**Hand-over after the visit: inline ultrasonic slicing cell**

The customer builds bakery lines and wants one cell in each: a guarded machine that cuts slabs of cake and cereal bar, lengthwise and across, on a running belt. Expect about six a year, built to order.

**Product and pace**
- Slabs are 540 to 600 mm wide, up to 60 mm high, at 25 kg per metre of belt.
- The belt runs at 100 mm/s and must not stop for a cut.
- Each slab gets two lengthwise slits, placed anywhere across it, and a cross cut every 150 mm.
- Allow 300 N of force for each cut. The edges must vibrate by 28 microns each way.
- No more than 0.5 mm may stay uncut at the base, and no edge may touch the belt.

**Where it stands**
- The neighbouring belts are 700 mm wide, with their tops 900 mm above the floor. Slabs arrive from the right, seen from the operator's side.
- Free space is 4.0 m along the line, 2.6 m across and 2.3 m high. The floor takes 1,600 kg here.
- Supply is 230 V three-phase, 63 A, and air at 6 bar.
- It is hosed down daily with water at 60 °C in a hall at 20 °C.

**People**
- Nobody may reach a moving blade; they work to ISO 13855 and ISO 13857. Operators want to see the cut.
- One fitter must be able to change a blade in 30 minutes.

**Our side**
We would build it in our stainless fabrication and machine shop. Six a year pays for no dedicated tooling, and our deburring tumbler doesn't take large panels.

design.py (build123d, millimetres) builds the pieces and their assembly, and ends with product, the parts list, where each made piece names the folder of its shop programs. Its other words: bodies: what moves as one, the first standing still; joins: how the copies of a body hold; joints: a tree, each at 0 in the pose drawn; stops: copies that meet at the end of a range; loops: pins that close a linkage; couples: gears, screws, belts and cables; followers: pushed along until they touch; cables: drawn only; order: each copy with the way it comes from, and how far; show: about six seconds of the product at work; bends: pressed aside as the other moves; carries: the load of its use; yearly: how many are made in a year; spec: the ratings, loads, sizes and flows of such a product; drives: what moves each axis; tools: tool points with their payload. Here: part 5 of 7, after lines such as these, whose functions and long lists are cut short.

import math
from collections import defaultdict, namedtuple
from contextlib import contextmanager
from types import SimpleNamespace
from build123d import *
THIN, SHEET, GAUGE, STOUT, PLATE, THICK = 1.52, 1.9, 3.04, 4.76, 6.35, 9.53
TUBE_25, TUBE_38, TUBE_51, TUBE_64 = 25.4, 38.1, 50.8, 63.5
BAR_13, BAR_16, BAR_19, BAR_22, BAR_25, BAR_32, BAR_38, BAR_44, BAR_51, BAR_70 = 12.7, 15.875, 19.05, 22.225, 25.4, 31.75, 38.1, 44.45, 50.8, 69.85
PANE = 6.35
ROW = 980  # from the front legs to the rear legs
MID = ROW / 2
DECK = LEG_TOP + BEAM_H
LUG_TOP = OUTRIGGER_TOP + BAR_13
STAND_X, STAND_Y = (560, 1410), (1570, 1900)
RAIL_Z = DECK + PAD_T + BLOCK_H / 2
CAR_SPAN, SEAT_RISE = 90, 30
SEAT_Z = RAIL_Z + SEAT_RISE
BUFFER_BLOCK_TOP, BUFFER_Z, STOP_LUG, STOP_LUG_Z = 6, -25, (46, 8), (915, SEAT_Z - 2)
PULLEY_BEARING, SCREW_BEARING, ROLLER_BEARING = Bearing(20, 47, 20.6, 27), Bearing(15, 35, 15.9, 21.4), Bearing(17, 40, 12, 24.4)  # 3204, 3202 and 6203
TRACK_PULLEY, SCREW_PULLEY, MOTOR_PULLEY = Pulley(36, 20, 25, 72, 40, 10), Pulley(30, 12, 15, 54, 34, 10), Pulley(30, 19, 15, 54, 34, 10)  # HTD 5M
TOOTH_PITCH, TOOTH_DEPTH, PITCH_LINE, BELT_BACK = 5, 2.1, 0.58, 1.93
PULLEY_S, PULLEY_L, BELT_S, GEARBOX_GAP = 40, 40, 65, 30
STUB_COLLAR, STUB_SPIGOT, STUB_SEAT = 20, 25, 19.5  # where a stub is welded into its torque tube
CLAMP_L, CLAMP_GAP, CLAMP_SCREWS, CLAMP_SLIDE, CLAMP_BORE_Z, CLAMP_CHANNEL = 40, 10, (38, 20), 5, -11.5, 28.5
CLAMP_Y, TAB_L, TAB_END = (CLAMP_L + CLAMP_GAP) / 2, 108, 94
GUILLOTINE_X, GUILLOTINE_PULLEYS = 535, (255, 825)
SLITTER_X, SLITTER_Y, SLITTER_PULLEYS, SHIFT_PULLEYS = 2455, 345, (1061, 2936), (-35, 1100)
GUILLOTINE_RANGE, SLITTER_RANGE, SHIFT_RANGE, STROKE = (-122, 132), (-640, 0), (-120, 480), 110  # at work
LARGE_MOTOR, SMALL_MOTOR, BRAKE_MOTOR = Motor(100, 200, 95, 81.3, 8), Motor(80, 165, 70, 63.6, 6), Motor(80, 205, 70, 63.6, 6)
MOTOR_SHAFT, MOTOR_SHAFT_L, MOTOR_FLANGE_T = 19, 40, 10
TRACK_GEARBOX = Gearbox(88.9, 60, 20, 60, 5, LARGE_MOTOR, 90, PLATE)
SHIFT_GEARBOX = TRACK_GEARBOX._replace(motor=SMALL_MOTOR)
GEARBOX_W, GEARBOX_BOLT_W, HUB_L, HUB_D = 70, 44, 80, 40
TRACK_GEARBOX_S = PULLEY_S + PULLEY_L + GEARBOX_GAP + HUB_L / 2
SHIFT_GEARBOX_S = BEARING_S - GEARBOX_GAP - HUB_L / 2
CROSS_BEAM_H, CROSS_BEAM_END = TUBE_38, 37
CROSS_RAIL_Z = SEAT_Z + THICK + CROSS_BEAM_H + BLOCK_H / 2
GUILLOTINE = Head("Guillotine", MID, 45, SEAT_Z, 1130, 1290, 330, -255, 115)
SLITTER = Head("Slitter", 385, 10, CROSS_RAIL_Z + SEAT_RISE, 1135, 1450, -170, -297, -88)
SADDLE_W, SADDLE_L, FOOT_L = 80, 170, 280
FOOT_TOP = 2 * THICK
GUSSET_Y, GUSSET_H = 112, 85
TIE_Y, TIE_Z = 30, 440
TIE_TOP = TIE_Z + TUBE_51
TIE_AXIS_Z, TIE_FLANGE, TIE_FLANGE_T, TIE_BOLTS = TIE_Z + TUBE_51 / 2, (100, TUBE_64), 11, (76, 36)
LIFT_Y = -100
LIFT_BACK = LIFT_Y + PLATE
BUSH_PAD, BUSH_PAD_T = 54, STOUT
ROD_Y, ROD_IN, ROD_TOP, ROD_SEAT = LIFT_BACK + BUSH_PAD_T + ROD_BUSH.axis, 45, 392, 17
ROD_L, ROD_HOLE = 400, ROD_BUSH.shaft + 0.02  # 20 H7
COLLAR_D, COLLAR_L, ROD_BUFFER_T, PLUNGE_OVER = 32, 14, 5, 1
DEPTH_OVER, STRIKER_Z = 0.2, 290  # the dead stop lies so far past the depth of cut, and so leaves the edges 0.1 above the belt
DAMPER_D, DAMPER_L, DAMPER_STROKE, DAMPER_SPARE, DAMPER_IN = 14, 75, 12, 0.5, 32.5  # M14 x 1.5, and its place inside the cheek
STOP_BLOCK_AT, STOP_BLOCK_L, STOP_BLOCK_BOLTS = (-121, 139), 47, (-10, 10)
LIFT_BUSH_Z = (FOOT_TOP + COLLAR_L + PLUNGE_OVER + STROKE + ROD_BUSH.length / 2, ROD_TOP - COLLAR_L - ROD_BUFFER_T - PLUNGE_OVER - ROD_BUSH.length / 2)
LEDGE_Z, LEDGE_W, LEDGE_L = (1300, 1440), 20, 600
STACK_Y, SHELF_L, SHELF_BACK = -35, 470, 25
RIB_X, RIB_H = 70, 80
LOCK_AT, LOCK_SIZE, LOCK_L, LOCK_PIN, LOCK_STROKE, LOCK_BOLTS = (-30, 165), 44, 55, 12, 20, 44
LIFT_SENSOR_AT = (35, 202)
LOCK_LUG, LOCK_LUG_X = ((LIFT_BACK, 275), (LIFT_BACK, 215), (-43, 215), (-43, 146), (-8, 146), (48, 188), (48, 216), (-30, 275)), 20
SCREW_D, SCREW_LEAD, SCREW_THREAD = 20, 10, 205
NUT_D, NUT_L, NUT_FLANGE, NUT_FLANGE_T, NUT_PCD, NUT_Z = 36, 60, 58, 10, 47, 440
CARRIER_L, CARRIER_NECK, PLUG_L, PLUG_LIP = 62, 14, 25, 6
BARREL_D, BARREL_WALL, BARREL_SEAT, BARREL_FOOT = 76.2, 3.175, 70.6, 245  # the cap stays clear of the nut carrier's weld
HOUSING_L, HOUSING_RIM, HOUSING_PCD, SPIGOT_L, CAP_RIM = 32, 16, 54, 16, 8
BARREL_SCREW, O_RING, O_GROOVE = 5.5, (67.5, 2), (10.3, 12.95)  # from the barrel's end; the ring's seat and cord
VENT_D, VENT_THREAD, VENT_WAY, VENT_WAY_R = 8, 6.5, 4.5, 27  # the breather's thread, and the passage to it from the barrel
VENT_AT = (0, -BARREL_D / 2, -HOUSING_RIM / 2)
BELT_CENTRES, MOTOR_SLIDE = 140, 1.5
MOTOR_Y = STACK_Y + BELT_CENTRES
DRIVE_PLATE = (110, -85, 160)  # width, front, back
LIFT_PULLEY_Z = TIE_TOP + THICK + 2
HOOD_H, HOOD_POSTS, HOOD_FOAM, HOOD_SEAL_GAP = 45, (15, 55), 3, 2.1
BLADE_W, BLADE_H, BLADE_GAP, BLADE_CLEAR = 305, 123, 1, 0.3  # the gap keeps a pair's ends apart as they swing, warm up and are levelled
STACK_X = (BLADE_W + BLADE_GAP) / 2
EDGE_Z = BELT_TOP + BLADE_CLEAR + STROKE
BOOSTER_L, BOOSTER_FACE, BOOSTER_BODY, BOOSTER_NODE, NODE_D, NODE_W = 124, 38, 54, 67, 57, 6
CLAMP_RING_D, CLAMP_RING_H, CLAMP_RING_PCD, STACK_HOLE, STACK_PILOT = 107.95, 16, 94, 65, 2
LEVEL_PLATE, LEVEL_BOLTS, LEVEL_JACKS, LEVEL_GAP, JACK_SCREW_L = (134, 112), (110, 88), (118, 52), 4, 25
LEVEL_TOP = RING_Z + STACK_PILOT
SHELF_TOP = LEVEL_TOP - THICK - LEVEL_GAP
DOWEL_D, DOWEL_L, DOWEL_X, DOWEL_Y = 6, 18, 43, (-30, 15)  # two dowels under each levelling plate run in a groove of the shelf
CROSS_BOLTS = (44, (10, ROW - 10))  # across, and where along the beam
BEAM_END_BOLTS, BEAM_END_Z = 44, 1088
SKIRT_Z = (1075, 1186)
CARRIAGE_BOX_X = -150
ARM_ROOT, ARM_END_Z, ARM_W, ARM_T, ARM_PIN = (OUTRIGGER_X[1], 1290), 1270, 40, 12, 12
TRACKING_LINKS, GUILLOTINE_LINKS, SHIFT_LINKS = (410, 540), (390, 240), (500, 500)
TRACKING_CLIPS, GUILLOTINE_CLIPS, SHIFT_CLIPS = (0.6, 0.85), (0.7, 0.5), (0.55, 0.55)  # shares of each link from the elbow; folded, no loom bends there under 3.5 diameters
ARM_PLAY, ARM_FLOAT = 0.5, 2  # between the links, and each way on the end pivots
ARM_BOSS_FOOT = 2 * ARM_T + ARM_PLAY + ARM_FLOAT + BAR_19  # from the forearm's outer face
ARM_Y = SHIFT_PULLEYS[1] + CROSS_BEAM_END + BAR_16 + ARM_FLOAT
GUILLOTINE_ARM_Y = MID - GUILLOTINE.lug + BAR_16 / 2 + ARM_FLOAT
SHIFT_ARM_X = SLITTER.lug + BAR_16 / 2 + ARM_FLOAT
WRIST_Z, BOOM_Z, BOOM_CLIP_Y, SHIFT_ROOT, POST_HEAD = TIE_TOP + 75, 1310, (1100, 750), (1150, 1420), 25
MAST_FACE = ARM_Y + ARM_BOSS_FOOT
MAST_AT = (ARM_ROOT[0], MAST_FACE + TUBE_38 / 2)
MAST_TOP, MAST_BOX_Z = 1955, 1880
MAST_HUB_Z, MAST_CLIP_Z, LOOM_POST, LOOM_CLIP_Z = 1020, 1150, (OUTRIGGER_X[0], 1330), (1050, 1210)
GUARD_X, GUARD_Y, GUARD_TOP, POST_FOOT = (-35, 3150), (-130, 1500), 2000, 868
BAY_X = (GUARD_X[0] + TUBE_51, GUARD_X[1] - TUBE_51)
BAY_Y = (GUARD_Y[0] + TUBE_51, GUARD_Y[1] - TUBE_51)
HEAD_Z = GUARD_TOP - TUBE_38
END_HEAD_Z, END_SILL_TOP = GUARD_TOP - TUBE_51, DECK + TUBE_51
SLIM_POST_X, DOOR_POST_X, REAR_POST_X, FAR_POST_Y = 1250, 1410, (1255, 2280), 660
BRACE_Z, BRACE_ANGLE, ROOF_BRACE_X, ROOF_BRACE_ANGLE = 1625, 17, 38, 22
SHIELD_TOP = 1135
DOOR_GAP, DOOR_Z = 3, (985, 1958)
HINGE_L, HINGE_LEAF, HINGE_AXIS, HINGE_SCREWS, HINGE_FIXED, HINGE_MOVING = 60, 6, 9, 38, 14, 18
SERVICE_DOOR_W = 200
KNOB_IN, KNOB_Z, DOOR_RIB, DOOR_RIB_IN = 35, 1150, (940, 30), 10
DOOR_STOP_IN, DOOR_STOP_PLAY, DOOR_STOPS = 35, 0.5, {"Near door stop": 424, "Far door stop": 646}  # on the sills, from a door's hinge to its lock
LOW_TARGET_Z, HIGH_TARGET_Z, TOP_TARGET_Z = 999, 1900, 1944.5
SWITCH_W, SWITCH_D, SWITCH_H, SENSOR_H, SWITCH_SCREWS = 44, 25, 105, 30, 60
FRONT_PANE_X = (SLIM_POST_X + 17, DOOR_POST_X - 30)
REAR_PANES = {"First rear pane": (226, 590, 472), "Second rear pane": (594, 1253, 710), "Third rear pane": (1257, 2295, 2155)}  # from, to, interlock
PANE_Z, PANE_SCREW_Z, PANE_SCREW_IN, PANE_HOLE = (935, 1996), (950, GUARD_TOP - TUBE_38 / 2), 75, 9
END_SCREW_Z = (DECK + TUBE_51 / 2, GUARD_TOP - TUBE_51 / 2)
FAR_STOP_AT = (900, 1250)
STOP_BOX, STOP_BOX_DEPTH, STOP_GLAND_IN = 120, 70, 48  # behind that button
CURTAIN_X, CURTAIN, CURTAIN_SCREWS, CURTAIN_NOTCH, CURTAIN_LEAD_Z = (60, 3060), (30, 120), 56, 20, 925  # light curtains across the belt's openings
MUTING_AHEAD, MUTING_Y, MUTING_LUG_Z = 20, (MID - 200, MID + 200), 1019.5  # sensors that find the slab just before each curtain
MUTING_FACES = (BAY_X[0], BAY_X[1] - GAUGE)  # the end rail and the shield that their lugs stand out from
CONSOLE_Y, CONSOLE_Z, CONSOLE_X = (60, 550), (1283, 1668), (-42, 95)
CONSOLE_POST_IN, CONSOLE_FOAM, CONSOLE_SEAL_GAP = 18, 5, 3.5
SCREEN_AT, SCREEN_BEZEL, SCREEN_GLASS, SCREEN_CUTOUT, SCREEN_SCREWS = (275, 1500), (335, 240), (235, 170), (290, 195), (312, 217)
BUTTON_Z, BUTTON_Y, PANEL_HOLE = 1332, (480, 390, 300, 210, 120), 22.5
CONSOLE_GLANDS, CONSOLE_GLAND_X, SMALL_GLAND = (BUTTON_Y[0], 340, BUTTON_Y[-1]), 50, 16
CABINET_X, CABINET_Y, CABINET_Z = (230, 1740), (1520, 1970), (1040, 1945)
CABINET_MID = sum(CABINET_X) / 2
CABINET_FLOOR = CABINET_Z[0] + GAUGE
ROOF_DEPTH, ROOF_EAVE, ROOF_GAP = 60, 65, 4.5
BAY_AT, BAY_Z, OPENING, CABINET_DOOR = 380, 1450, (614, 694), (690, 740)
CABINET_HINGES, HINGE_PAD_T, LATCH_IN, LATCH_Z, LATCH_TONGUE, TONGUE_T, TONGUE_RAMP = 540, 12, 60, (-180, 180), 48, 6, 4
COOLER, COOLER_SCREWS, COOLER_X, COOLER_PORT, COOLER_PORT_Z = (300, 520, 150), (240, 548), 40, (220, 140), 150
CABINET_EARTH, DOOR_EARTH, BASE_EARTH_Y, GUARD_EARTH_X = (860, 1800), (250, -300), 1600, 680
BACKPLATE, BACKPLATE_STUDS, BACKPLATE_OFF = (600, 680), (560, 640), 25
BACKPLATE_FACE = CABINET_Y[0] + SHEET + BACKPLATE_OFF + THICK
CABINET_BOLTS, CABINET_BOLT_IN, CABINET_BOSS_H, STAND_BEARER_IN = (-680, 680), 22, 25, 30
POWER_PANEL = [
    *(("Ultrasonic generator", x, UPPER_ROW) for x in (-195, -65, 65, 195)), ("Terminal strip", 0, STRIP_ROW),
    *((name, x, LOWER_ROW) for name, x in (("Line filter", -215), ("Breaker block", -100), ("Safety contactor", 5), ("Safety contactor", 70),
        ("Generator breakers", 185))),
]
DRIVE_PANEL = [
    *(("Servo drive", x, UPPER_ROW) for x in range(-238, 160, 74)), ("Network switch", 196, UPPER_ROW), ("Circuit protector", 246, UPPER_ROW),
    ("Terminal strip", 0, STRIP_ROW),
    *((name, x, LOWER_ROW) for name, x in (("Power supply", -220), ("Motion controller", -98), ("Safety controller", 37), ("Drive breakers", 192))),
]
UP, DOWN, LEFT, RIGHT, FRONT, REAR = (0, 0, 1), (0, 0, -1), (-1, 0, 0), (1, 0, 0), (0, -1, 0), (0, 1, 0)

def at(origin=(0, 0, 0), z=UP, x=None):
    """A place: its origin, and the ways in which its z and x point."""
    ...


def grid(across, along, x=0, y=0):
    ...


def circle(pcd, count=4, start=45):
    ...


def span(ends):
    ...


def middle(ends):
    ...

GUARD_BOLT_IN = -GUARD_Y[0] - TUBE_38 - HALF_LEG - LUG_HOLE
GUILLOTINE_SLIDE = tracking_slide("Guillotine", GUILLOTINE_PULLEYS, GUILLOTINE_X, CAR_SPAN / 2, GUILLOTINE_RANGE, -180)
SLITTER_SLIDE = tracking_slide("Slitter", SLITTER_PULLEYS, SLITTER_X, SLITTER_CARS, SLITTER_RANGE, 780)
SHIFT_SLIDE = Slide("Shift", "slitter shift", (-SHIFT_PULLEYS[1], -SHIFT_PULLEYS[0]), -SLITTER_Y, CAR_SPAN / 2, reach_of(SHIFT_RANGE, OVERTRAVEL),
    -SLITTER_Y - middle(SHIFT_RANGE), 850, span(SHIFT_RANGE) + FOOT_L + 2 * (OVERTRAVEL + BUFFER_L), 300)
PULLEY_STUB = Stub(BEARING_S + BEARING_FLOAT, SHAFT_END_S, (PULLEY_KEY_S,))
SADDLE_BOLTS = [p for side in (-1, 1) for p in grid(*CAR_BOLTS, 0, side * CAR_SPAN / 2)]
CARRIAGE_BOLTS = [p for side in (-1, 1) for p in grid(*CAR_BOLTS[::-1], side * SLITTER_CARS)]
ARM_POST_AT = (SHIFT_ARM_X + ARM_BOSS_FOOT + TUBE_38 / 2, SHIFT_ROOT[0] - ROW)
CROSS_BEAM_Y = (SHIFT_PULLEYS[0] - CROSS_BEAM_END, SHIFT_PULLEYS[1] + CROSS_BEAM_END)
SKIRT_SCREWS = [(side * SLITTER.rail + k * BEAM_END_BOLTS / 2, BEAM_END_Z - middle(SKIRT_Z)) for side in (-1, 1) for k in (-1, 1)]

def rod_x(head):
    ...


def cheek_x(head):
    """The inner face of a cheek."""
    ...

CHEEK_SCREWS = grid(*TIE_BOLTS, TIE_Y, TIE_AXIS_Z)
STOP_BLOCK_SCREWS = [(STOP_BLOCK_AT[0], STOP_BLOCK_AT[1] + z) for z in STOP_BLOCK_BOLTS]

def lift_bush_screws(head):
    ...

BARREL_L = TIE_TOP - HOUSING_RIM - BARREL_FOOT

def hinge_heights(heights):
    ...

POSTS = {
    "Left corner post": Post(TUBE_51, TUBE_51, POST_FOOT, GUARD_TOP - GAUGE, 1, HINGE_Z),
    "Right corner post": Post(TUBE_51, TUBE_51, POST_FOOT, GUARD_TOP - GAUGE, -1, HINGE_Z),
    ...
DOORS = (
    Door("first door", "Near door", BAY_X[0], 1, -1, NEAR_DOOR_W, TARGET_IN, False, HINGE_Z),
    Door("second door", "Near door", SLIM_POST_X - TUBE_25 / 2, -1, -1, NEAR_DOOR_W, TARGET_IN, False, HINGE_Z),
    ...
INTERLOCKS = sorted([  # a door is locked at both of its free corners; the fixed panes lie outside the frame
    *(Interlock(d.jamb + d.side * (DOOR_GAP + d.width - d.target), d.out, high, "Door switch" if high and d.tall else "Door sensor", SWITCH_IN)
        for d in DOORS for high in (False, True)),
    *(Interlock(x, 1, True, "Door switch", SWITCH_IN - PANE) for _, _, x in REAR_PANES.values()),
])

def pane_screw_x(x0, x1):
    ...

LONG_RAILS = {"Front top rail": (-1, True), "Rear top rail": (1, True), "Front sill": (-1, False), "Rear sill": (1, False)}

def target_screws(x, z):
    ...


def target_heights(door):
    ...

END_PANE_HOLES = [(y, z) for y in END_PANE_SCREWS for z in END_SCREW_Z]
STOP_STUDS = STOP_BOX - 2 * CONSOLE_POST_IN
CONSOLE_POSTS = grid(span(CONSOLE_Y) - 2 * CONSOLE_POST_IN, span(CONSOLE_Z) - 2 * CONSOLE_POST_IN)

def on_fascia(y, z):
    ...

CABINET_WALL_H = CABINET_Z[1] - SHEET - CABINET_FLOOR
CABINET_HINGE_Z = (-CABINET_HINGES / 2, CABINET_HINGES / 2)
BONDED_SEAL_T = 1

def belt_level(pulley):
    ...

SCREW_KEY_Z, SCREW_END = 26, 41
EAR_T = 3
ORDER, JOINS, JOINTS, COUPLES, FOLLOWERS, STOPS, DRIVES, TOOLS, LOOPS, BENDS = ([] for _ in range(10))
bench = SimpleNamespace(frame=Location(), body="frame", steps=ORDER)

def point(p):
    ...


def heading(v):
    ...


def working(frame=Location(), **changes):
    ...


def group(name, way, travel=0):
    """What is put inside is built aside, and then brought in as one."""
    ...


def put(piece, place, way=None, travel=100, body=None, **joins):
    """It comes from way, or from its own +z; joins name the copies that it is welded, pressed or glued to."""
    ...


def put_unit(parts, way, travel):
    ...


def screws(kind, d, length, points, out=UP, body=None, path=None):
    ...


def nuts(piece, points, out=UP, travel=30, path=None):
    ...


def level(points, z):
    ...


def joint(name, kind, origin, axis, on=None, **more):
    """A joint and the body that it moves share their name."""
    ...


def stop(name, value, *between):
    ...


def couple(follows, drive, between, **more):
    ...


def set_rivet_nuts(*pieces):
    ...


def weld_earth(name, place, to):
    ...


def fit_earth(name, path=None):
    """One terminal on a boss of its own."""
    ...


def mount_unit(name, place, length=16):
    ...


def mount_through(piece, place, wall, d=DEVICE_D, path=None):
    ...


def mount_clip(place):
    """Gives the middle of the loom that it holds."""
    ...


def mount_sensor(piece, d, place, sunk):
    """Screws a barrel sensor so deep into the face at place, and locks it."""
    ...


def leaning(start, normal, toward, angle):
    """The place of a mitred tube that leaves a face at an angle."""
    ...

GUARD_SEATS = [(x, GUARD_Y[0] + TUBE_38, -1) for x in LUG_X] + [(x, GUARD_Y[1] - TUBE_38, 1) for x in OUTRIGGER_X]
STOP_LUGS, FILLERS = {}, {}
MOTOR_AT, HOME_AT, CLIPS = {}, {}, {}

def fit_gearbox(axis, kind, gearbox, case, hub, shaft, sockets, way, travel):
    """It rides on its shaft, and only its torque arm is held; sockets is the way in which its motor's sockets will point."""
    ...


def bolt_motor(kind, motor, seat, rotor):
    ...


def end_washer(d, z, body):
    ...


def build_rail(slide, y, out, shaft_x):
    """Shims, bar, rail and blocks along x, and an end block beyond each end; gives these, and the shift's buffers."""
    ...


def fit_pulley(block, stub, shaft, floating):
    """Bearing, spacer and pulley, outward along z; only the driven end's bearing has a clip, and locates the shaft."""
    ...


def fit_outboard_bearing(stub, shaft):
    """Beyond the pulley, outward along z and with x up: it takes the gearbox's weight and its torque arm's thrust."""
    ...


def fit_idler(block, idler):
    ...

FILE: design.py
def weld_arm_post(plate):
    x, y = ARM_POST_AT
    post = put("Arm post", Pos(x, y, THICK), weld=[plate])
    put("Small cap", Pos(x, y, SHIFT_ROOT[1] + POST_HEAD - SEAT_Z), weld=[post])
    put("Arm boss", at((x - TUBE_38 / 2, y, SHIFT_ROOT[1] - SEAT_Z), LEFT), weld=[post])


def lay_saddle(slide, y, out):
    """Lays a saddle, or a plate of the slitter's carriage, on a rail's blocks and clamps both ends of the belt to it."""
    buffers = []
    with working(at((slide.home, y, SEAT_RISE), UP, (out, 0, 0))):
        with group(f"{slide.axis} saddle {out:+}", UP, 80):
            if slide is SLITTER_SLIDE:
                plate = put("Rear carriage plate" if out > 0 else "Front carriage plate", Pos())
                if out > 0:
                    weld_arm_post(plate)
            else:
                plate = put("Saddle", at((0, 0, THICK * (out > 0)), (0, 0, -out), REAR))
            if slide is not SHIFT_SLIDE:
                inner = -(SADDLE_W + BAR_38) / 2
                put("Buffer block", at((0, inner, BUFFER_Z), RIGHT, REAR), FRONT, weld=[plate])
                buffers = [put("Rail buffer", at((side * BAR_38 / 2, inner, BUFFER_Z), (side, 0, 0)), travel=20) for side in (-out, out)]
        if slide is SLITTER_SLIDE:
            screws("Sunk screw", 8, 20, level(CARRIAGE_BOLTS, THICK))
    with working(at((slide.home, y + out * BELT_S, SEAT_RISE), UP, (0, out, 0))):
        end = CLAMP_Y + CLAMP_L / 2
        with group(f"{slide.axis} clamps {out:+}", RIGHT, 70):
            clamps = put_unit([("Belt clamp", Pos(0, side * CLAMP_Y, 0)) for side in (-1, 1)], UP, 30)
            screws("Cap screw", 6, 100, [(0, end, CLAMP_BORE_Z)], REAR)
            nuts("Stop nut M6", [(0, -end, CLAMP_BORE_Z)], FRONT)
        screws("Cap screw", 6, 20, [p for side in (-1, 1) for p in level(grid(*CLAMP_SCREWS, 0, side * CLAMP_Y), THICK)])
    return clamps[0], buffers


def build_slide(slide, gauge, driven):
    """Two rails along x, the second at y = gauge, with a belt beside each and a cross shaft at pulleys[driven]."""
    axis, rows, shift = slide.axis, ((0, -1), (gauge, 1)), slide is SHIFT_SLIDE
    x, idle, sense = slide.pulleys[driven], slide.pulleys[1 - driven], -1 if shift else 1
    joint(axis, "slide", (slide.middle, gauge / 2, 0), (sense, 0, 0), range=list(slide.reach))
    shaft = joint(f"{axis} shaft", "hinge", (x, 0, 0), (0, sense, 0))
    blocks, posts = zip(*(build_rail(slide, y, out, x) for y, out in rows))
    ends = [at((x, y, 0), (0, out, 0), UP) for y, out in rows]
    hub = ends[1] * Pos(0, 0, SHIFT_GEARBOX_S if shift else TRACK_GEARBOX_S)
    neck = 1 if slide is SLITTER_SLIDE else -1
    case = at(hub.position, (0, -neck, 0), (neck, 0, 0))
    if shift:
        seat, rotor = fit_gearbox(axis, "Shift", SHIFT_GEARBOX, case, hub, shaft, UP, UP, 100)
    with group(shaft, FRONT, gauge + 280), working(body=shaft):
        kind = "Shift" if shift else "Tracking"
        tube = put(f"{kind} tube", at((x, STUB_COLLAR - PULLEY_STUB.shoulder, 0), REAR, UP))
        stubs = [put(piece, end, travel=STUB_SPIGOT + 10, weld=[tube]) for piece, end in zip(("Pulley stub", f"{kind} stub"), ends)]
        if shift:
            put("Pulley key", hub, UP, 30)
    if shift:
        put("Gearbox spacer", hub * Pos(0, 0, HUB_L / 2), travel=140, body=shaft)
    wheels = []
    for end, stub, block, (_, out) in zip(ends, stubs, blocks, rows):
        with working(end):
            wheels.append(fit_pulley(block[x], stub, shaft, floating=out < 0))
            if shift or out < 0:
                end_washer(8, PULLEY_S + PULLEY_L, shaft)
    belts = []
    for wheel, block, (y, out) in zip(wheels, blocks, rows):
        idler = joint(f"{axis} idler {1 + (out > 0)}", "hinge", (idle, y + out * BELT_S, 0), (0, sense, 0))
        with working(at((idle, y, 0), (0, out, 0), UP)):
            free = fit_idler(block[idle], idler)
        belts.append(put(f"{slide.name} belt", at((middle(slide.pulleys), y + out * BELT_S, 0), REAR, RIGHT), "threaded"))
        couple(idler, shaft, [free, wheel], belt=belts[-1])
    with working(body=axis):
        clamps, buffers = zip(*(lay_saddle(slide, y, out) for y, out in rows))
    couple(shaft, axis, [clamps[0], wheels[0]], belt=belts[0], ratio=360 / (TRACK_PULLEY.teeth * TOOTH_PITCH))
    meeting = zip(("Slitter foot-1",) * 2, posts[0]) if shift else zip(buffers[0], STOP_LUGS[slide, -1])
    for value, pair in zip(slide.reach, meeting):
        stop(axis, value, *pair)
    if shift:
        DRIVES.append({"joint": axis, "by": bolt_motor("Small", SMALL_MOTOR, seat, rotor), "rated": 395, "peak": 1150, "speed": 500})
    else:
        with working(ends[1]):
            fit_outboard_bearing(stubs[1], shaft)
        put("Pulley key", hub, UP, 30, shaft)
        seat, rotor = fit_gearbox(axis, "Tracking", TRACK_GEARBOX, case, hub, shaft, REAR, REAR, 100)
        with working(hub):
            end_washer(8, HUB_L / 2, shaft)
        DRIVES.append({"joint": axis, "by": bolt_motor("Large", LARGE_MOTOR, seat, rotor), "rated": 795, "peak": 2300, "speed": 800})


def build_slides():
    with working(Pos(0, 0, RAIL_Z)):
        build_slide(GUILLOTINE_SLIDE, ROW, driven=1)
        build_slide(SLITTER_SLIDE, ROW, driven=0)
    with working(body="slitter tracking"):
        build_carriage()


def build_carriage():
    left, floor = SLITTER_X - SLITTER.rail, SEAT_Z + THICK
    for piece, x in (("Left cross beam", left), ("Right cross beam", SLITTER_X + SLITTER.rail)):
        put(piece, Pos(x, 0, floor))
        screws("Cap screw", 6, 45, [(x + k * CROSS_BOLTS[0] / 2, y, floor + CROSS_BEAM_H) for y in CROSS_BOLTS[1] for k in (-1, 1)])
    mount_unit("Junction box", at((SLITTER_X + CARRIAGE_BOX_X, ROW, floor), UP, REAR), 12)
    with working(at((left, 0, CROSS_RAIL_Z), UP, FRONT)):
        build_slide(SHIFT_SLIDE, 2 * SLITTER.rail, driven=0)
    with working(at((SLITTER_X, CROSS_BEAM_Y[0], middle(SKIRT_Z)), FRONT, RIGHT)):
        put("Carriage skirt", Pos(), REAR, 150)
        screws("Button screw", 6, 16, level(SKIRT_SCREWS, GAUGE))
    with working(at((left, CROSS_BEAM_Y[1], BEAM_END_Z), REAR, LEFT)):
        put("Arm bracket", Pos())
        screws("Cap screw", 6, 30, [(k * BEAM_END_BOLTS / 2, 0, BAR_16) for k in (-1, 1)])


Arm = namedtuple("Arm", "name pieces links clips place root wrist base carrier")  # it folds in the x-z plane of its place
TRACKING_ARM = Arm("cable", ("Upper arm link", "Forearm link"), TRACKING_LINKS, TRACKING_CLIPS, Pos(0, ARM_Y, 0),
    ARM_ROOT, (SLITTER_X - SLITTER.rail, ARM_END_Z), "frame", "slitter tracking")
GUILLOTINE_ARM = Arm("guillotine cable", ("Guillotine upper link", "Guillotine forearm link"), GUILLOTINE_LINKS, GUILLOTINE_CLIPS, Pos(0, GUILLOTINE_ARM_Y, 0),
    (LOOM_POST[0], BOOM_Z), (GUILLOTINE_X + TIE_Y, GUILLOTINE.seat + WRIST_Z), "frame", "guillotine tracking")
SHIFT_ARM = Arm("shift cable", ("Shift arm link",) * 2, SHIFT_LINKS, SHIFT_CLIPS, at((SLITTER_X + SHIFT_ARM_X, 0, 0), UP, FRONT),
    (-SHIFT_ROOT[0], SHIFT_ROOT[1]), (-SLITTER_Y - TIE_Y, SLITTER.seat + WRIST_Z), "slitter tracking", "slitter shift")


def arm_joints(arm):
    """Root, elbow and wrist."""
    (x0, z0), (x1, z1), (upper, fore), reach = arm.root, arm.wrist, arm.links, math.dist(arm.root, arm.wrist)
    angle = math.atan2(z1 - z0, x1 - x0) + math.acos((upper ** 2 + reach ** 2 - fore ** 2) / (2 * upper * reach))
    return Vector(x0, 0, z0), Vector(x0 + upper * math.cos(angle), 0, z0 + upper * math.sin(angle)), Vector(x1, 0, z1)


def build_cable_arm(arm):
    (root, elbow, wrist), upper_y = arm_joints(arm), ARM_T + ARM_PLAY
    on = lambda p, y: (p.X, y, p.Z)
    with working(arm.place, body=arm.base):
        upper = joint(f"{arm.name} arm", "hinge", on(root, upper_y), FRONT)
        fore = joint(f"{arm.name} forearm", "hinge", on(elbow, upper_y), FRONT, upper)
        LOOPS.append({"between": [fore, arm.carrier], "at": point(on(wrist, 0)), "axis": heading(FRONT)})
        with group(upper, UP, 400):
            put(arm.pieces[0], at(on(elbow, upper_y), REAR, root - elbow), body=upper)
            put(arm.pieces[1], at(on(elbow, 0), REAR, wrist - elbow), FRONT, body=fore)
            put("Elbow screw", at(on(elbow, upper_y + ARM_T), FRONT), body=upper)
            put("Stop nut M10", at(on(elbow, upper_y + ARM_T), REAR), body=upper)
        put("Pivot screw", at(on(root, ARM_BOSS_FOOT - BAR_19), FRONT), travel=50)
        put("Pivot screw", at(on(wrist, -ARM_FLOAT), REAR), travel=50, body=arm.carrier)
        for (body, end, y, along), share in zip(((upper, root, upper_y, elbow - root), (fore, wrist, 0, wrist - elbow)), arm.clips):
            with working(body=body):
                CLIPS[body] = mount_clip(at(on(elbow + (end - elbow) * share, y), FRONT, along))


def build_cable_ways():
    for arm in (TRACKING_ARM, GUILLOTINE_ARM, SHIFT_ARM):
        build_cable_arm(arm)
    CLIPS["mast"] = mount_clip(at((MAST_AT[0] + TUBE_38 / 2, MAST_AT[1], MAST_CLIP_Z), RIGHT, FRONT))
    for z in LOOM_CLIP_Z:
        CLIPS["post"] = mount_clip(at((LOOM_POST[0], LOOM_POST[1] - TUBE_38 / 2, z), FRONT, UP))
    for y in BOOM_CLIP_Y:
        CLIPS["boom"] = mount_clip(at((LOOM_POST[0], y, BOOM_Z + TUBE_38 / 2), UP, REAR))
    mount_unit("Interlock box", at((ARM_ROOT[0], MAST_FACE, MAST_BOX_Z), FRONT, RIGHT))
    mount_unit("Junction box", at((ARM_ROOT[0], MAST_FACE + TUBE_38, MAST_HUB_Z), REAR, RIGHT))


def weld_side_frame(head, side):
    inner = cheek_x(head)
    cheek = put("Lock cheek" if side > 0 else "Plain cheek", at((side * inner - THICK * (side < 0), 0, 0), RIGHT, REAR))
    sole = put(f"{head.name} {'lock foot' if side > 0 else 'foot'}", Pos(side * head.rail, 0, THICK), DOWN, weld=[cheek])
    for y in (-GUSSET_Y, GUSSET_Y):
        put(f"{head.name} gusset", at((side * (inner + THICK), y + side * PLATE / 2, FOOT_TOP), (0, -side, 0), (side, 0, 0)), UP, weld=[cheek, sole])
    put("Rod lug", at((side * inner, ROD_Y, ROD_TOP), UP, (0, side, 0)), (-side, 0, 0), weld=[cheek])


def build_bridge(head):
    """A tie and two side frames: three weldments, each machined after welding, and then screwed together."""
    inner = cheek_x(head)
    tie = put(f"{head.name} tie", Pos(0, TIE_Y, TIE_AXIS_Z))
    plate = put("Drive plate", Pos(0, 0, TIE_TOP), weld=[tie])
    for y in HOOD_POSTS:
        put("Hood post", Pos(0, y, TIE_TOP + THICK), weld=[plate])
    put("Arm lug", at((head.lug, TIE_Y, TIE_TOP), RIGHT, REAR), UP, weld=[tie])
    for side in (-1, 1):
        put("Tie flange", at((side * (inner - TIE_FLANGE_T), TIE_Y, TIE_AXIS_Z), (side, 0, 0), REAR), weld=[tie])
    for side in (-1, 1):
        with group(f"{head.name.lower()} side frame {side:+}", (side, 0, 0), 100):
            weld_side_frame(head, side)
        screws("Cap screw", 8, 20, [(side * (inner + THICK), y, z) for y, z in CHEEK_SCREWS], (side, 0, 0))
    return plate

def build_actuator(head, plunge):
    """Ball screw, housing, barrel and thrust tube, on their own axis."""
    screw = joint(f"{plunge} screw", "hinge", (0, 0, TIE_TOP), UP)
    shelf = SHELF_TOP - head.seat
    with group(f"{plunge} actuator", DOWN, 500):
        spindle, nut = put_unit([("Ball screw", Pos(0, 0, TIE_TOP), screw), ("Ball nut", Pos(0, 0, NUT_Z), plunge)], UP, 100)
        with group(f"{plunge} thrust tube", DOWN, 200), working(body=plunge):
            tube = put(f"{head.name} thrust tube", Pos(0, 0, shelf + PLUG_LIP))
            put("Nut carrier", Pos(0, 0, NUT_Z), weld=[tube])
            put("Thrust plug", Pos(0, 0, shelf), DOWN, weld=[tube])
        screws("Cap screw", 6, 20, level(circle(NUT_PCD), NUT_Z + NUT_FLANGE_T), body=plunge)
        with group(f"{plunge} housing", UP, 100):
            housing = put("Screw housing", Pos(0, 0, TIE_TOP))
            put("Barrel ring", Pos(0, 0, TIE_TOP - HOUSING_RIM - middle(O_GROOVE)), DOWN, 15, snap=[housing])
            put("Breather", Pos(0, 0, TIE_TOP) * at(VENT_AT, FRONT), travel=VENT_THREAD + 5)
        seat = Pos(0, 0, TIE_TOP - SCREW_BEARING.width)
        _, inner = put_unit([("Screw bearing outer ring", seat), ("Screw bearing inner ring", seat, screw)], UP, 80)
        JOINS.append([inner, spindle, "press"])
        put("Bearing nut", Pos(0, 0, TIE_TOP), body=screw)
        put("Screw barrel", Pos(0, 0, BARREL_FOOT), DOWN, 500)
        with group(f"{plunge} cap", DOWN, 280):
            cap = put("Wiper cap", Pos(0, 0, BARREL_FOOT))
            put("Barrel ring", Pos(0, 0, BARREL_FOOT + middle(O_GROOVE)), UP, 15, snap=[cap])
        BENDS.append([put("Rod wiper", Pos(0, 0, BARREL_FOOT - CAP_RIM), DOWN, 260, snap=[cap]), tube])
        for side in (-1, 1):
            for z, length in ((BARREL_SCREW, 16), (BARREL_L - BARREL_SCREW, 10)):
                screws("Button screw", 5, length, [(side * BARREL_D / 2, 0, BARREL_FOOT + z)], (side, 0, 0))
    screws("Button screw", 6, 20, level(circle(HOUSING_PCD), TIE_TOP + THICK))
    couple(screw, plunge, [spindle, nut], ratio=-360 / SCREW_LEAD, unit=True)
    put("Screw key", Pos(0, 0, TIE_TOP + SCREW_KEY_Z), RIGHT, 40, screw)
    return screw, fit_lift_pulley("Screw pulley", SCREW_PULLEY, screw)


def fit_lift_pulley(piece, pulley, body):
    wheel, grub = put(piece, Pos(0, 0, LIFT_PULLEY_Z), travel=50, body=body), 8
    screws("Set screw", 5, grub, [(-pulley.bore / 2 - grub, 0, LIFT_PULLEY_Z + pulley.hub_l / 2)], LEFT, body)
    return wheel


def build_plunge_drive(head, plunge, plate):
    with working(Pos(0, STACK_Y, 0)):
        screw, driven = build_actuator(head, plunge)
    with working(Pos(0, MOTOR_Y, 0)):
        rotor = joint(f"{plunge} rotor", "hinge", (0, 0, TIE_TOP), UP)
        MOTOR_AT[plunge] = bench.frame * Pos(0, 0, TIE_TOP)
        motor = put_unit([("Brake motor case", Pos(0, 0, TIE_TOP)), ("Brake motor rotor", Pos(0, 0, TIE_TOP), rotor)], DOWN, 100)
        bolts = grid(BRAKE_MOTOR.bolt, BRAKE_MOTOR.bolt)
        screws("Cap screw", 6, 30, level(bolts, TIE_TOP - MOTOR_FLANGE_T), DOWN, path=[(0, 0, -BRAKE_MOTOR.length - 30)])
        nuts("Washer nut M6", level(bolts, TIE_TOP + THICK), UP, 15)
        driver = fit_lift_pulley("Motor pulley", MOTOR_PULLEY, rotor)
    belt = put("Plunge belt", at((0, STACK_Y + BELT_CENTRES / 2, LIFT_PULLEY_Z + belt_level(SCREW_PULLEY)), UP, REAR), "wound")  # slipped over its pulleys with the motor slid in
    couple(rotor, screw, [driver, driven], belt=belt)
    DRIVES.append({"joint": plunge, "by": motor, "rated": 1300, "peak": 3900, "speed": 450, "brake": True})
    top = TIE_TOP + THICK + HOOD_H
    put("Hood gasket", Pos(0, middle(DRIVE_PLATE[1:]), TIE_TOP + THICK), glue=[plate])
    put("Belt hood", at((0, middle(DRIVE_PLATE[1:]), top), DOWN, RIGHT), UP)
    screws("Button screw", 6, 12, [(0, y, top) for y in HOOD_POSTS])


def build_stack(name):
    """Torqued on the bench and slid into the shelf from the rear; the z of this frame is the height above the floor."""
    foot, way_out = EDGE_Z + BLADE_H, [(0, 240, 0), (0, 0, 750)]
    with group(name, [(0, 0, 0.5), *way_out]):
        booster = put("Booster", Pos(0, 0, foot))
        put("Nodal sleeve", Pos(0, 0, foot + BOOSTER_NODE), press=[booster])
        with group(f"{name} plate", DOWN, 120):
            plate = put("Levelling plate", Pos(0, 0, LEVEL_TOP - THICK))
            for y in DOWEL_Y:
                put("Dowel", Pos(DOWEL_X, y, LEVEL_TOP - DOWEL_L), DOWN, DOWEL_L, press=[plate])
            nuts("Nut M6", level(grid(*LEVEL_JACKS), LEVEL_TOP))
            screws("Hex bolt", 6, JACK_SCREW_L, level(grid(*LEVEL_JACKS), SHELF_TOP + JACK_SCREW_L))
        put("Clamp ring", Pos(0, 0, LEVEL_TOP))
        put("Stack stud", Pos(0, 0, foot + BOOSTER_L))
        put("Converter", Pos(0, 0, foot + BOOSTER_L))
        put("Stack stud", at((0, 0, foot), DOWN))
        blade = put("Blade", at((0, 0, EDGE_Z), FRONT, RIGHT), DOWN, 30)
        screws("Cap screw", 6, 25, level(circle(CLAMP_RING_PCD, start=0), LEVEL_TOP + CLAMP_RING_H))
    screws("Cap screw", 8, 25, level(grid(*LEVEL_BOLTS), LEVEL_TOP), path=[(0, 0, 60), *way_out])
    return blade


PLUNGE_REACH = (-STROKE - DEPTH_OVER, PLUNGE_OVER)


def build_lift(head):
    """Gives its strikers, and an upper bush."""
    shelf, rod = SHELF_TOP - head.seat, rod_x(head)
    plate = put(f"{head.name} lift plate", at((0, LIFT_BACK, 0), FRONT, RIGHT))
    board = put("Stack shelf", Pos(0, 0, shelf - THICK), REAR, weld=[plate])
    for x in (-RIB_X, RIB_X):
        put("Shelf rib", at((x - PLATE / 2, LIFT_BACK, shelf), RIGHT, REAR), REAR, 150, weld=[plate, board])
    put("Lock lug", at((cheek_x(head) - LOCK_LUG_X, 0, 0), RIGHT, REAR), REAR, weld=[plate])
    for z in LEDGE_Z if head is SLITTER else ():
        put("Lift ledge", Pos(0, LIFT_Y - LEDGE_W / 2, z - head.seat), FRONT, weld=[plate])
    strikers = [put("Striker", Pos(side * (cheek_x(head) - DAMPER_IN), LIFT_Y - BAR_32 / 2, STRIKER_Z), FRONT, weld=[plate]) for side in (-1, 1)]
    for x in (-rod, rod):
        for z in LIFT_BUSH_Z:
            put("Bush pad", at((x, LIFT_BACK, z), REAR, RIGHT), (math.copysign(1, x), 0, 0), 80, weld=[plate])
    for side in (-1, 1):
        bushes = put_unit([("Rod bush", at((side * rod, LIFT_BACK + BUSH_PAD_T, z), REAR, RIGHT)) for z in LIFT_BUSH_Z], (side, 0, 0), 80)
    screws("Button screw", 6, 20, [(x, LIFT_Y, z) for x, z in lift_bush_screws(head)], FRONT)
    return strikers, bushes[1]


def fit_guide_rod():
    """Dropped through the lug, the bushes and the foot; its collars are pushed up to the lug and down to the foot, and so no length has to match."""
    seats = [at((0, 0, z), way, REAR) for z, way in ((FOOT_TOP + COLLAR_L, DOWN), (ROD_TOP - COLLAR_L, UP))]
    for seat in seats:
        put("Rod collar", seat, [(0, 260, 0), (0, 0, 600)])
    pad = put("Rod buffer", Pos(0, 0, ROD_TOP - COLLAR_L - ROD_BUFFER_T), REAR, 60)
    JOINS.append([pad, put("Guide rod", Pos(0, 0, THICK), travel=ROD_L), "press"])
    for seat in seats:
        with working(seat):
            screws("Set screw", 6, 6, [(COLLAR_D / 2, 0, COLLAR_L / 2)], RIGHT)
    return pad


def fit_depth_stop(head, side, striker):
    """A shock absorber, whose body is the dead stop; it is screwed up or down over a feeler under the edges, and locked."""
    name, (y, z), face = f"{head.name.lower()} damper {1 + (side > 0)}", STOP_BLOCK_AT, STRIKER_Z + PLUNGE_REACH[0]
    x = side * (cheek_x(head) - DAMPER_IN)
    joint(name, "slide", (x, y, face), UP, range=[-DAMPER_STROKE - DAMPER_SPARE, 0])
    with group(f"{name} block", FRONT, 80):
        put("Stop block", at((side * cheek_x(head), y, z), UP, (-side, 0, 0)))
        body, plunger = put_unit([("Damper body", Pos(x, y, face)), ("Damper plunger", Pos(x, y, face), name)], UP, DAMPER_L)
        nuts(f"Lock nut M{DAMPER_D}", [(x, y, z + BAR_38 / 2)], UP, 40)
    screws("Cap screw", 8, 20, [(side * (cheek_x(head) + THICK), *p) for p in STOP_BLOCK_SCREWS], (side, 0, 0))
    FOLLOWERS.append({"joint": name, "between": [plunger, striker], "toward": 1})
    return body


HEAD_AT = {GUILLOTINE: at((GUILLOTINE_X, MID, GUILLOTINE.seat), UP, FRONT), SLITTER: Pos(SLITTER_X, SLITTER_Y, SLITTER.seat)}
CARRIERS = {GUILLOTINE: "guillotine tracking", SLITTER: "slitter shift"}


def build_head(head):
    name, carrier, rod, outside = head.name.lower(), CARRIERS[head], rod_x(head), cheek_x(head) + THICK
    with working(HEAD_AT[head], body=carrier):
        lock = joint(f"{name} lock", "slide", (outside, *LOCK_AT), RIGHT, range=[0, LOCK_STROKE])
        plunge = joint(f"{name} plunge", "slide", (0, ROD_Y, middle(LIFT_BUSH_Z)), UP, range=list(PLUNGE_REACH), after={lock: LOCK_STROKE})
        with group(f"{name} bridge", UP, 250):
            plate = build_bridge(head)
            set_rivet_nuts(f"{head.name} tie")
            build_plunge_drive(head, plunge, plate)
            mount_unit("Junction box", at((head.box, TIE_Y, TIE_TOP), UP, REAR))
            mount_unit("Sensor hub", at((head.hub, TIE_Y, TIE_TOP), UP, REAR))
        for way in (-1, 1):
            screws("Cap screw", 8, 30, [(side * (head.rail + x), y, FOOT_TOP) for side in (-1, 1) for x, y in SADDLE_BOLTS if x * way > 0])
        with group(f"{name} lift", [(0, -150, 0), (0, 0, 750)]), working(body=plunge):
            strikers, bush = build_lift(head)
        for side, striker in zip((-1, 1), strikers):
            with working(Pos(side * rod, ROD_Y, 0)):
                pad = fit_guide_rod()
            damper = fit_depth_stop(head, side, striker)
        for value, pair in zip(PLUNGE_REACH, ((striker, damper), (bush, pad))):
            stop(plunge, value, *pair)
        screws("Locking bolt", 12, 25, [(0, STACK_Y, SHELF_TOP - head.seat - THICK)], DOWN, plunge, [(0, 0, -170), (0, -150, 0), (0, 0, 750)])
        for k, x in enumerate((-STACK_X, STACK_X), 1):
            with working(Pos(x, STACK_Y, -head.seat), body=plunge):
                blade = build_stack(f"{plunge} stack {k}")
        TOOLS.append({"on": blade, "at": point((0, STACK_Y, EDGE_Z - head.seat)), "payload_kg": 2})  # it lifts only what clings to the blades
        with working(at((outside, *LOCK_AT), RIGHT, REAR)):
            parts = put_unit([("Lock cylinder", Pos()), ("Lock pin", Pos(), lock)], UP, 50)
            screws("Cap screw", 5, 65, [(side * LOCK_BOLTS / 2, 0, LOCK_L) for side in (-1, 1)])
        DRIVES.append({"joint": lock, "by": parts, "rated": 160, "peak": 200, "speed": 200})
        mount_sensor("Barrel sensor", 12, at((outside, *LIFT_SENSOR_AT), RIGHT), THICK + LOCK_LUG_X - PLATE - 2)


CONSOLE_AT = at((CONSOLE_X[1], middle(CONSOLE_Y), middle(CONSOLE_Z)), LEFT, FRONT)
END_X = (GUARD_X[0] + TUBE_51 / 2, GUARD_X[1] - TUBE_51 / 2)


def guard_face(out):
    return GUARD_Y[out > 0]


def weld_guard():
    corner, sills, tops = {}, {}, {}
    for out, pieces in ((-1, ("Left corner post", "Right corner post")), (1, ("Service corner post", "Left corner post"))):
        face, turned = guard_face(out), (-out, 0, 0)
        y = face - out * TUBE_38 / 2
        with group("rear guard side" if out > 0 else "front guard side", (0, out, 0), 150):
            sills[out] = put("Rear sill" if out > 0 else "Front sill", Pos(0, y, DECK - TUBE_64 / 2))
            uprights = [("Rear post", x) for x in REAR_POST_X] if out > 0 else [("Slim post", SLIM_POST_X), ("Door post", DOOR_POST_X)]
            posts = [put(piece, Pos(x, y, DECK), weld=[sills[out]]) for piece, x in uprights]
            tops[out] = put("Rear top rail" if out > 0 else "Front top rail", Pos(0, y, HEAD_Z + TUBE_38 / 2), weld=posts)
            for end, (piece, x) in enumerate(zip(pieces, END_X)):
                corner[end, out] = put(piece, at((x, face - out * TUBE_51 / 2, POST_FOOT), UP, turned), (2 * end - 1, 0, 0), weld=[sills[out], tops[out]])
                for z, way in ((POST_FOOT, DOWN), (GUARD_TOP - GAUGE, UP)):
                    put("Tube cap", at((x, face - out * TUBE_51 / 2, z), way, RIGHT), weld=[corner[end, out]])
            for x, seat, _ in (s for s in GUARD_SEATS if s[2] == out):
                put("Guard tab", at((x, seat, LUG_TOP), UP, turned), (0, -out, 0), weld=[sills[out]])
            for door in (d for d in DOORS if d.out == out and d.width > SERVICE_DOOR_W):
                piece = "Near door stop" if door.piece == "Near door" else "Far door stop"
                x = door.jamb + door.side * (DOOR_STOP_IN + DOOR_STOPS[piece] / 2)
                put(piece, Pos(x, face - out * (PANE + DOOR_STOP_PLAY + PLATE / 2), DECK), weld=[sills[out]])
        if out < 0:
            rails = {(end, z): put("End rail", at((x, 0, z), (0, 0, 2 * end - 1), (2 * end - 1, 0, 0)), REAR, weld=[corner[end, out]])
                for end, x in enumerate(END_X) for z in END_SCREW_Z}
    JOINS.extend([rail, corner[end, 1], "weld"] for (end, _), rail in rails.items())
    weld_earth("guard", at((GUARD_EARTH_X, GUARD_Y[1] - TUBE_38 / 2, DECK - TUBE_64), DOWN, REAR), sills[1])
    low, high = END_SCREW_Z
    put("Roof tie", at((REAR_POST_X[0], GUARD_Y[0] + TUBE_38, HEAD_Z + TUBE_38 / 2), REAR, RIGHT), UP, weld=list(tops.values()))
    put("Roof brace", leaning((ROOF_BRACE_X, GUARD_Y[0] + TUBE_38, HEAD_Z + TUBE_38 / 2), REAR, RIGHT, ROOF_BRACE_ANGLE), UP, weld=list(tops.values()))
    far = put("Far post", Pos(END_X[1], FAR_POST_Y, END_SILL_TOP), RIGHT, weld=[rails[1, low], rails[1, high]])
    shield = put("Infeed shield", at((BAY_X[1], middle(BAY_Y), (DECK + 20 + SHIELD_TOP) / 2), LEFT, FRONT), weld=[rails[1, low], far])
    for piece, x, inward, to in zip(("Outfeed sensor lug", "Infeed sensor lug"), MUTING_FACES, (1, -1), (rails[0, low], shield)):
        for y in MUTING_Y:
            put(piece, at((x, y, MUTING_LUG_Z), UP, (0, -inward, 0)), (inward, 0, 0), weld=[to])
    hanger = put("Console post", Pos(END_X[0], MID, CONSOLE_Z[1]), LEFT, weld=[rails[0, high]])
    leg = put("Console leg", Pos(END_X[0], MID, END_SILL_TOP), LEFT, weld=[rails[0, low]])
    put("End brace", leaning((END_X[0], BAY_Y[1], BRACE_Z), FRONT, UP, BRACE_ANGLE), LEFT, weld=[hanger, corner[0, 1]])
    with group("console box", LEFT, 200), working(CONSOLE_AT):
        box = put("Console box", Pos(), weld=[hanger, leg])
        for x, y in CONSOLE_POSTS:
            put("Console stud", Pos(x, y, SHEET), travel=160, weld=[box])


def fit_target(x, face, out, z):
    """On the inside of a pane whose outer face lies at y = face."""
    put("Interlock target", at((x, face - out * PANE, z), (0, -out, 0), RIGHT), travel=30)
    screws("Button screw", 4, 12, [(u, face, z) for u, _ in target_screws(x, z)], (0, out, 0))


def fit_hinges(places, door, glazed):
    grip, length = (PANE + GAUGE, 16) if glazed else (STOUT, 10)
    for place in places:
        with working(place):
            put_unit([("Fixed hinge leaf", Pos(), "frame"), ("Moving hinge leaf", Pos(), door)], UP, 30)
            if glazed:
                put("Hinge strip", Pos(HINGE_MOVING, 0, -grip), DOWN, 20)
            screws("Button screw", 5, length, [(HINGE_MOVING, y, -grip) for y in hinge_heights([0])], DOWN)


def hang(places):
    for place in places:
        with working(place):
            screws("Button screw", 5, 16, [(-HINGE_FIXED, y, HINGE_LEAF) for y in hinge_heights([0])])


def hang_door(door):
    face, side, out = guard_face(door.out), door.side, door.out
    x, edge = door.jamb + side * DOOR_GAP / 2, door.jamb + side * DOOR_GAP
    joint(door.name, "hinge", (x, face + out * HINGE_AXIS, middle(DOOR_Z)), (0, 0, side * out), range=[0, 90], holds_by="hand")  # shut, it is held by its interlocks' magnets
    places = [at((x, face, z), (0, out, 0), (side, 0, 0)) for z in door.hinges]
    with group(door.name, (0, out, 0), 100), working(body=door.name):
        pane = put(door.piece, at((edge, face - out * PANE * (side != out), 0), (0, -side, 0), (side, 0, 0)))
        rib = (edge + side * (door.width - DOOR_RIB_IN) - PANE / 2, face + out * DOOR_RIB[1] / 2, middle(DOOR_Z))
        put("Door rib", at(rib, RIGHT, UP), (0, out, 0), 30, glue=[pane])
        for z in target_heights(door):
            fit_target(edge + side * (door.width - door.target), face, out, z)
        fit_hinges(places, door.name, True)
        x = edge + side * (door.width - KNOB_IN)
        put("Door knob", at((x, face, KNOB_Z), (0, out, 0)), travel=20)
        screws("Button screw", 5, 16, [(x, face - out * PANE, KNOB_Z)], (0, -out, 0))
    hang(places)


def fit_pane(piece, out, x0, x1, interlock=None):
    face = guard_face(out) + out * PANE
    with group(piece.lower(), [(0, 15 * out, 0), (0, 0, span(PANE_Z) + 50)]):
        put(piece, at((0, max(face, guard_face(out)), 0), FRONT, RIGHT))
        if interlock:
            fit_target(interlock, face, out, HIGH_TARGET_Z)
    screws("Washer screw", 6, 20, [(x, face, z) for x in pane_screw_x(x0, x1) for z in PANE_SCREW_Z], (0, out, 0))


CONSOLE_BUTTONS = ("Emergency stop", "Red button", "White button", "Red button", "Green button")


def build_console():
    for y in CONSOLE_GLANDS:
        mount_through(f"Gland M{SMALL_GLAND}", at((CONSOLE_GLAND_X, y, CONSOLE_Z[0]), DOWN), SHEET, SMALL_GLAND)
    with working(CONSOLE_AT * Pos(0, 0, span(CONSOLE_X))):
        with group("fascia", UP, 100):
            put("Console gasket", Pos(0, 0, -CONSOLE_FOAM), DOWN, 20, glue=[put("Console fascia", Pos())])
            screen = on_fascia(*SCREEN_AT)
            put_unit([(piece, Pos(*screen, GAUGE)) for piece in ("Screen case", "Screen seal", "Screen glass")], UP, 80)
            screws("Button screw", 4, 8, level(grid(*SCREEN_SCREWS, *screen), 0), DOWN)
            for piece, y in zip(CONSOLE_BUTTONS, BUTTON_Y):
                mount_through(piece, Pos(*on_fascia(y, BUTTON_Z), GAUGE), GAUGE)
        nuts("Bonded seal", level(CONSOLE_POSTS, GAUGE))
        screws("Button screw", 6, 12, level(CONSOLE_POSTS, GAUGE + BONDED_SEAL_T))


def build_far_end():
    """The pane with its stop button."""
    with group("far end pane", RIGHT, 120):
        pane = put("Far end pane", at((GUARD_X[1], 0, 0), RIGHT, REAR))
        with working(at((GUARD_X[1], *FAR_STOP_AT), RIGHT, REAR)):
            mount_through("Emergency stop", Pos(0, 0, PANE), PANE)
            put("Stop box gasket", Pos(0, 0, -CONSOLE_FOAM), DOWN, 60, glue=[pane])
            studs = grid(STOP_STUDS, STOP_STUDS)
            with group("stop box", DOWN, 60), working(Pos(0, 0, -STOP_BOX_DEPTH)):
                box = put("Stop box", Pos())
                for x, y in studs:
                    put("Stop box stud", Pos(x, y, SHEET), weld=[box])
                mount_through(f"Gland M{SMALL_GLAND}", at((STOP_BOX / 2, 0, STOP_BOX_DEPTH - STOP_GLAND_IN), RIGHT), SHEET, SMALL_GLAND)
            nuts("Bonded seal", level(studs, PANE))
            screws("Button screw", 6, 16, level(studs, PANE + BONDED_SEAL_T))


def build_guard():
    with group("guard", [(0, 0, 70), (0, -20, 0), (0, 0, GUARD_TOP - POST_FOOT)]):
        weld_guard()
        set_rivet_nuts(*POSTS, *LONG_RAILS, "End rail")
    for x, y, out in GUARD_SEATS:
        screws("Washer bolt", 10, 25, [(x, y - out * GUARD_BOLT_IN, LUG_TOP + THICK)], path=[(0, 0, 200), (50, 0, 0), (0, out * 300, 0)])
    fit_earth("guard")
    for x in CURTAIN_X:
        for y in MUTING_Y:
            mount_sensor("Muting sensor", 18, Pos(x + MUTING_AHEAD, y, MUTING_LUG_Z + PLATE), MUTING_LUG_Z + PLATE - DECK)
    for lock in INTERLOCKS:
        with working(at((lock.x, guard_face(lock.out) - lock.out * lock.inset, HEAD_Z if lock.high else DECK), DOWN if lock.high else UP, RIGHT)):
            put(lock.piece, Pos(), travel=40)
            screws("Cap screw", 5, 16, [(side * SWITCH_SCREWS / 2, 0, EAR_T) for side in (-1, 1)])
    build_console()
    put("Near end pane", at((GUARD_X[0] - PANE, 0, 0), RIGHT, REAR), LEFT)
    build_far_end()
    for x, out in zip(GUARD_X, (-1, 1)):
        screws("Washer screw", 6, 20, [(x + out * PANE, y, z) for y, z in END_PANE_HOLES], (out, 0, 0))
    fit_pane("Front pane", -1, *FRONT_PANE_X)
    for piece, sizes in REAR_PANES.items():
        fit_pane(piece, 1, *sizes)
    for door in DOORS:
        hang_door(door)


FRAME_FACE = CABINET_Y[1] + STOUT
COOLER_AT = at((CABINET_MID - BAY_AT - COOLER_X, FRAME_FACE + HINGE_PAD_T, BAY_Z), REAR, LEFT)
PANELS = {-1: ("Power backplate", POWER_PANEL), 1: ("Drive backplate", DRIVE_PANEL)}


def backplate_at(side):
    return at((CABINET_MID + side * BAY_AT, BACKPLATE_FACE, BAY_Z), REAR, LEFT)


def cabinet_hinge_x(side):
    return CABINET_MID + side * (BAY_AT + (CABINET_DOOR[0] + DOOR_GAP) / 2)


CABINET_SEATS = [(CABINET_MID + x, y + inward * (TUBE_51 / 2 + CABINET_BOLT_IN)) for x in CABINET_BOLTS for y, inward in zip(STAND_Y, (1, -1))]


def weld_cabinet():
    floor, walls = put("Cabinet floor", Pos(CABINET_MID, middle(CABINET_Y), CABINET_Z[0])), []
    for x, y in CABINET_SEATS:
        put("Cabinet boss", at((x, y, CABINET_Z[0]), DOWN), weld=[floor])
    weld_earth("cabinet", at((*CABINET_EARTH, CABINET_FLOOR), UP, RIGHT), floor)
    for side in (-1, 1):
        walls.append(put("Cabinet wall", at((CABINET_MID + side * span(CABINET_X) / 4, CABINET_Y[0], CABINET_FLOOR + CABINET_WALL_H / 2), REAR, (side, 0, 0)),
            (side, 0, 0), weld=[floor, *walls]))
        with working(backplate_at(side)):
            for x, y in grid(*BACKPLATE_STUDS):
                put("Backplate stud", Pos(x, y, -THICK - BACKPLATE_OFF), weld=walls[-1:])
    roof = put("Cabinet roof", at((CABINET_MID, middle(CABINET_Y) + (ROOF_EAVE - ROOF_GAP) / 2, CABINET_Z[1]), DOWN, RIGHT), UP, 130, weld=walls)
    frame = put("Cabinet frame", at((CABINET_MID, FRAME_FACE, 0), FRONT, RIGHT), DOWN, span(CABINET_Z) + 20, weld=[floor, *walls, roof])
    for side in (-1, 1):
        for z in CABINET_HINGE_Z:
            put("Hinge pad", at((cabinet_hinge_x(side) + side * HINGE_FIXED, FRAME_FACE, BAY_Z + z), REAR, RIGHT), weld=[frame])
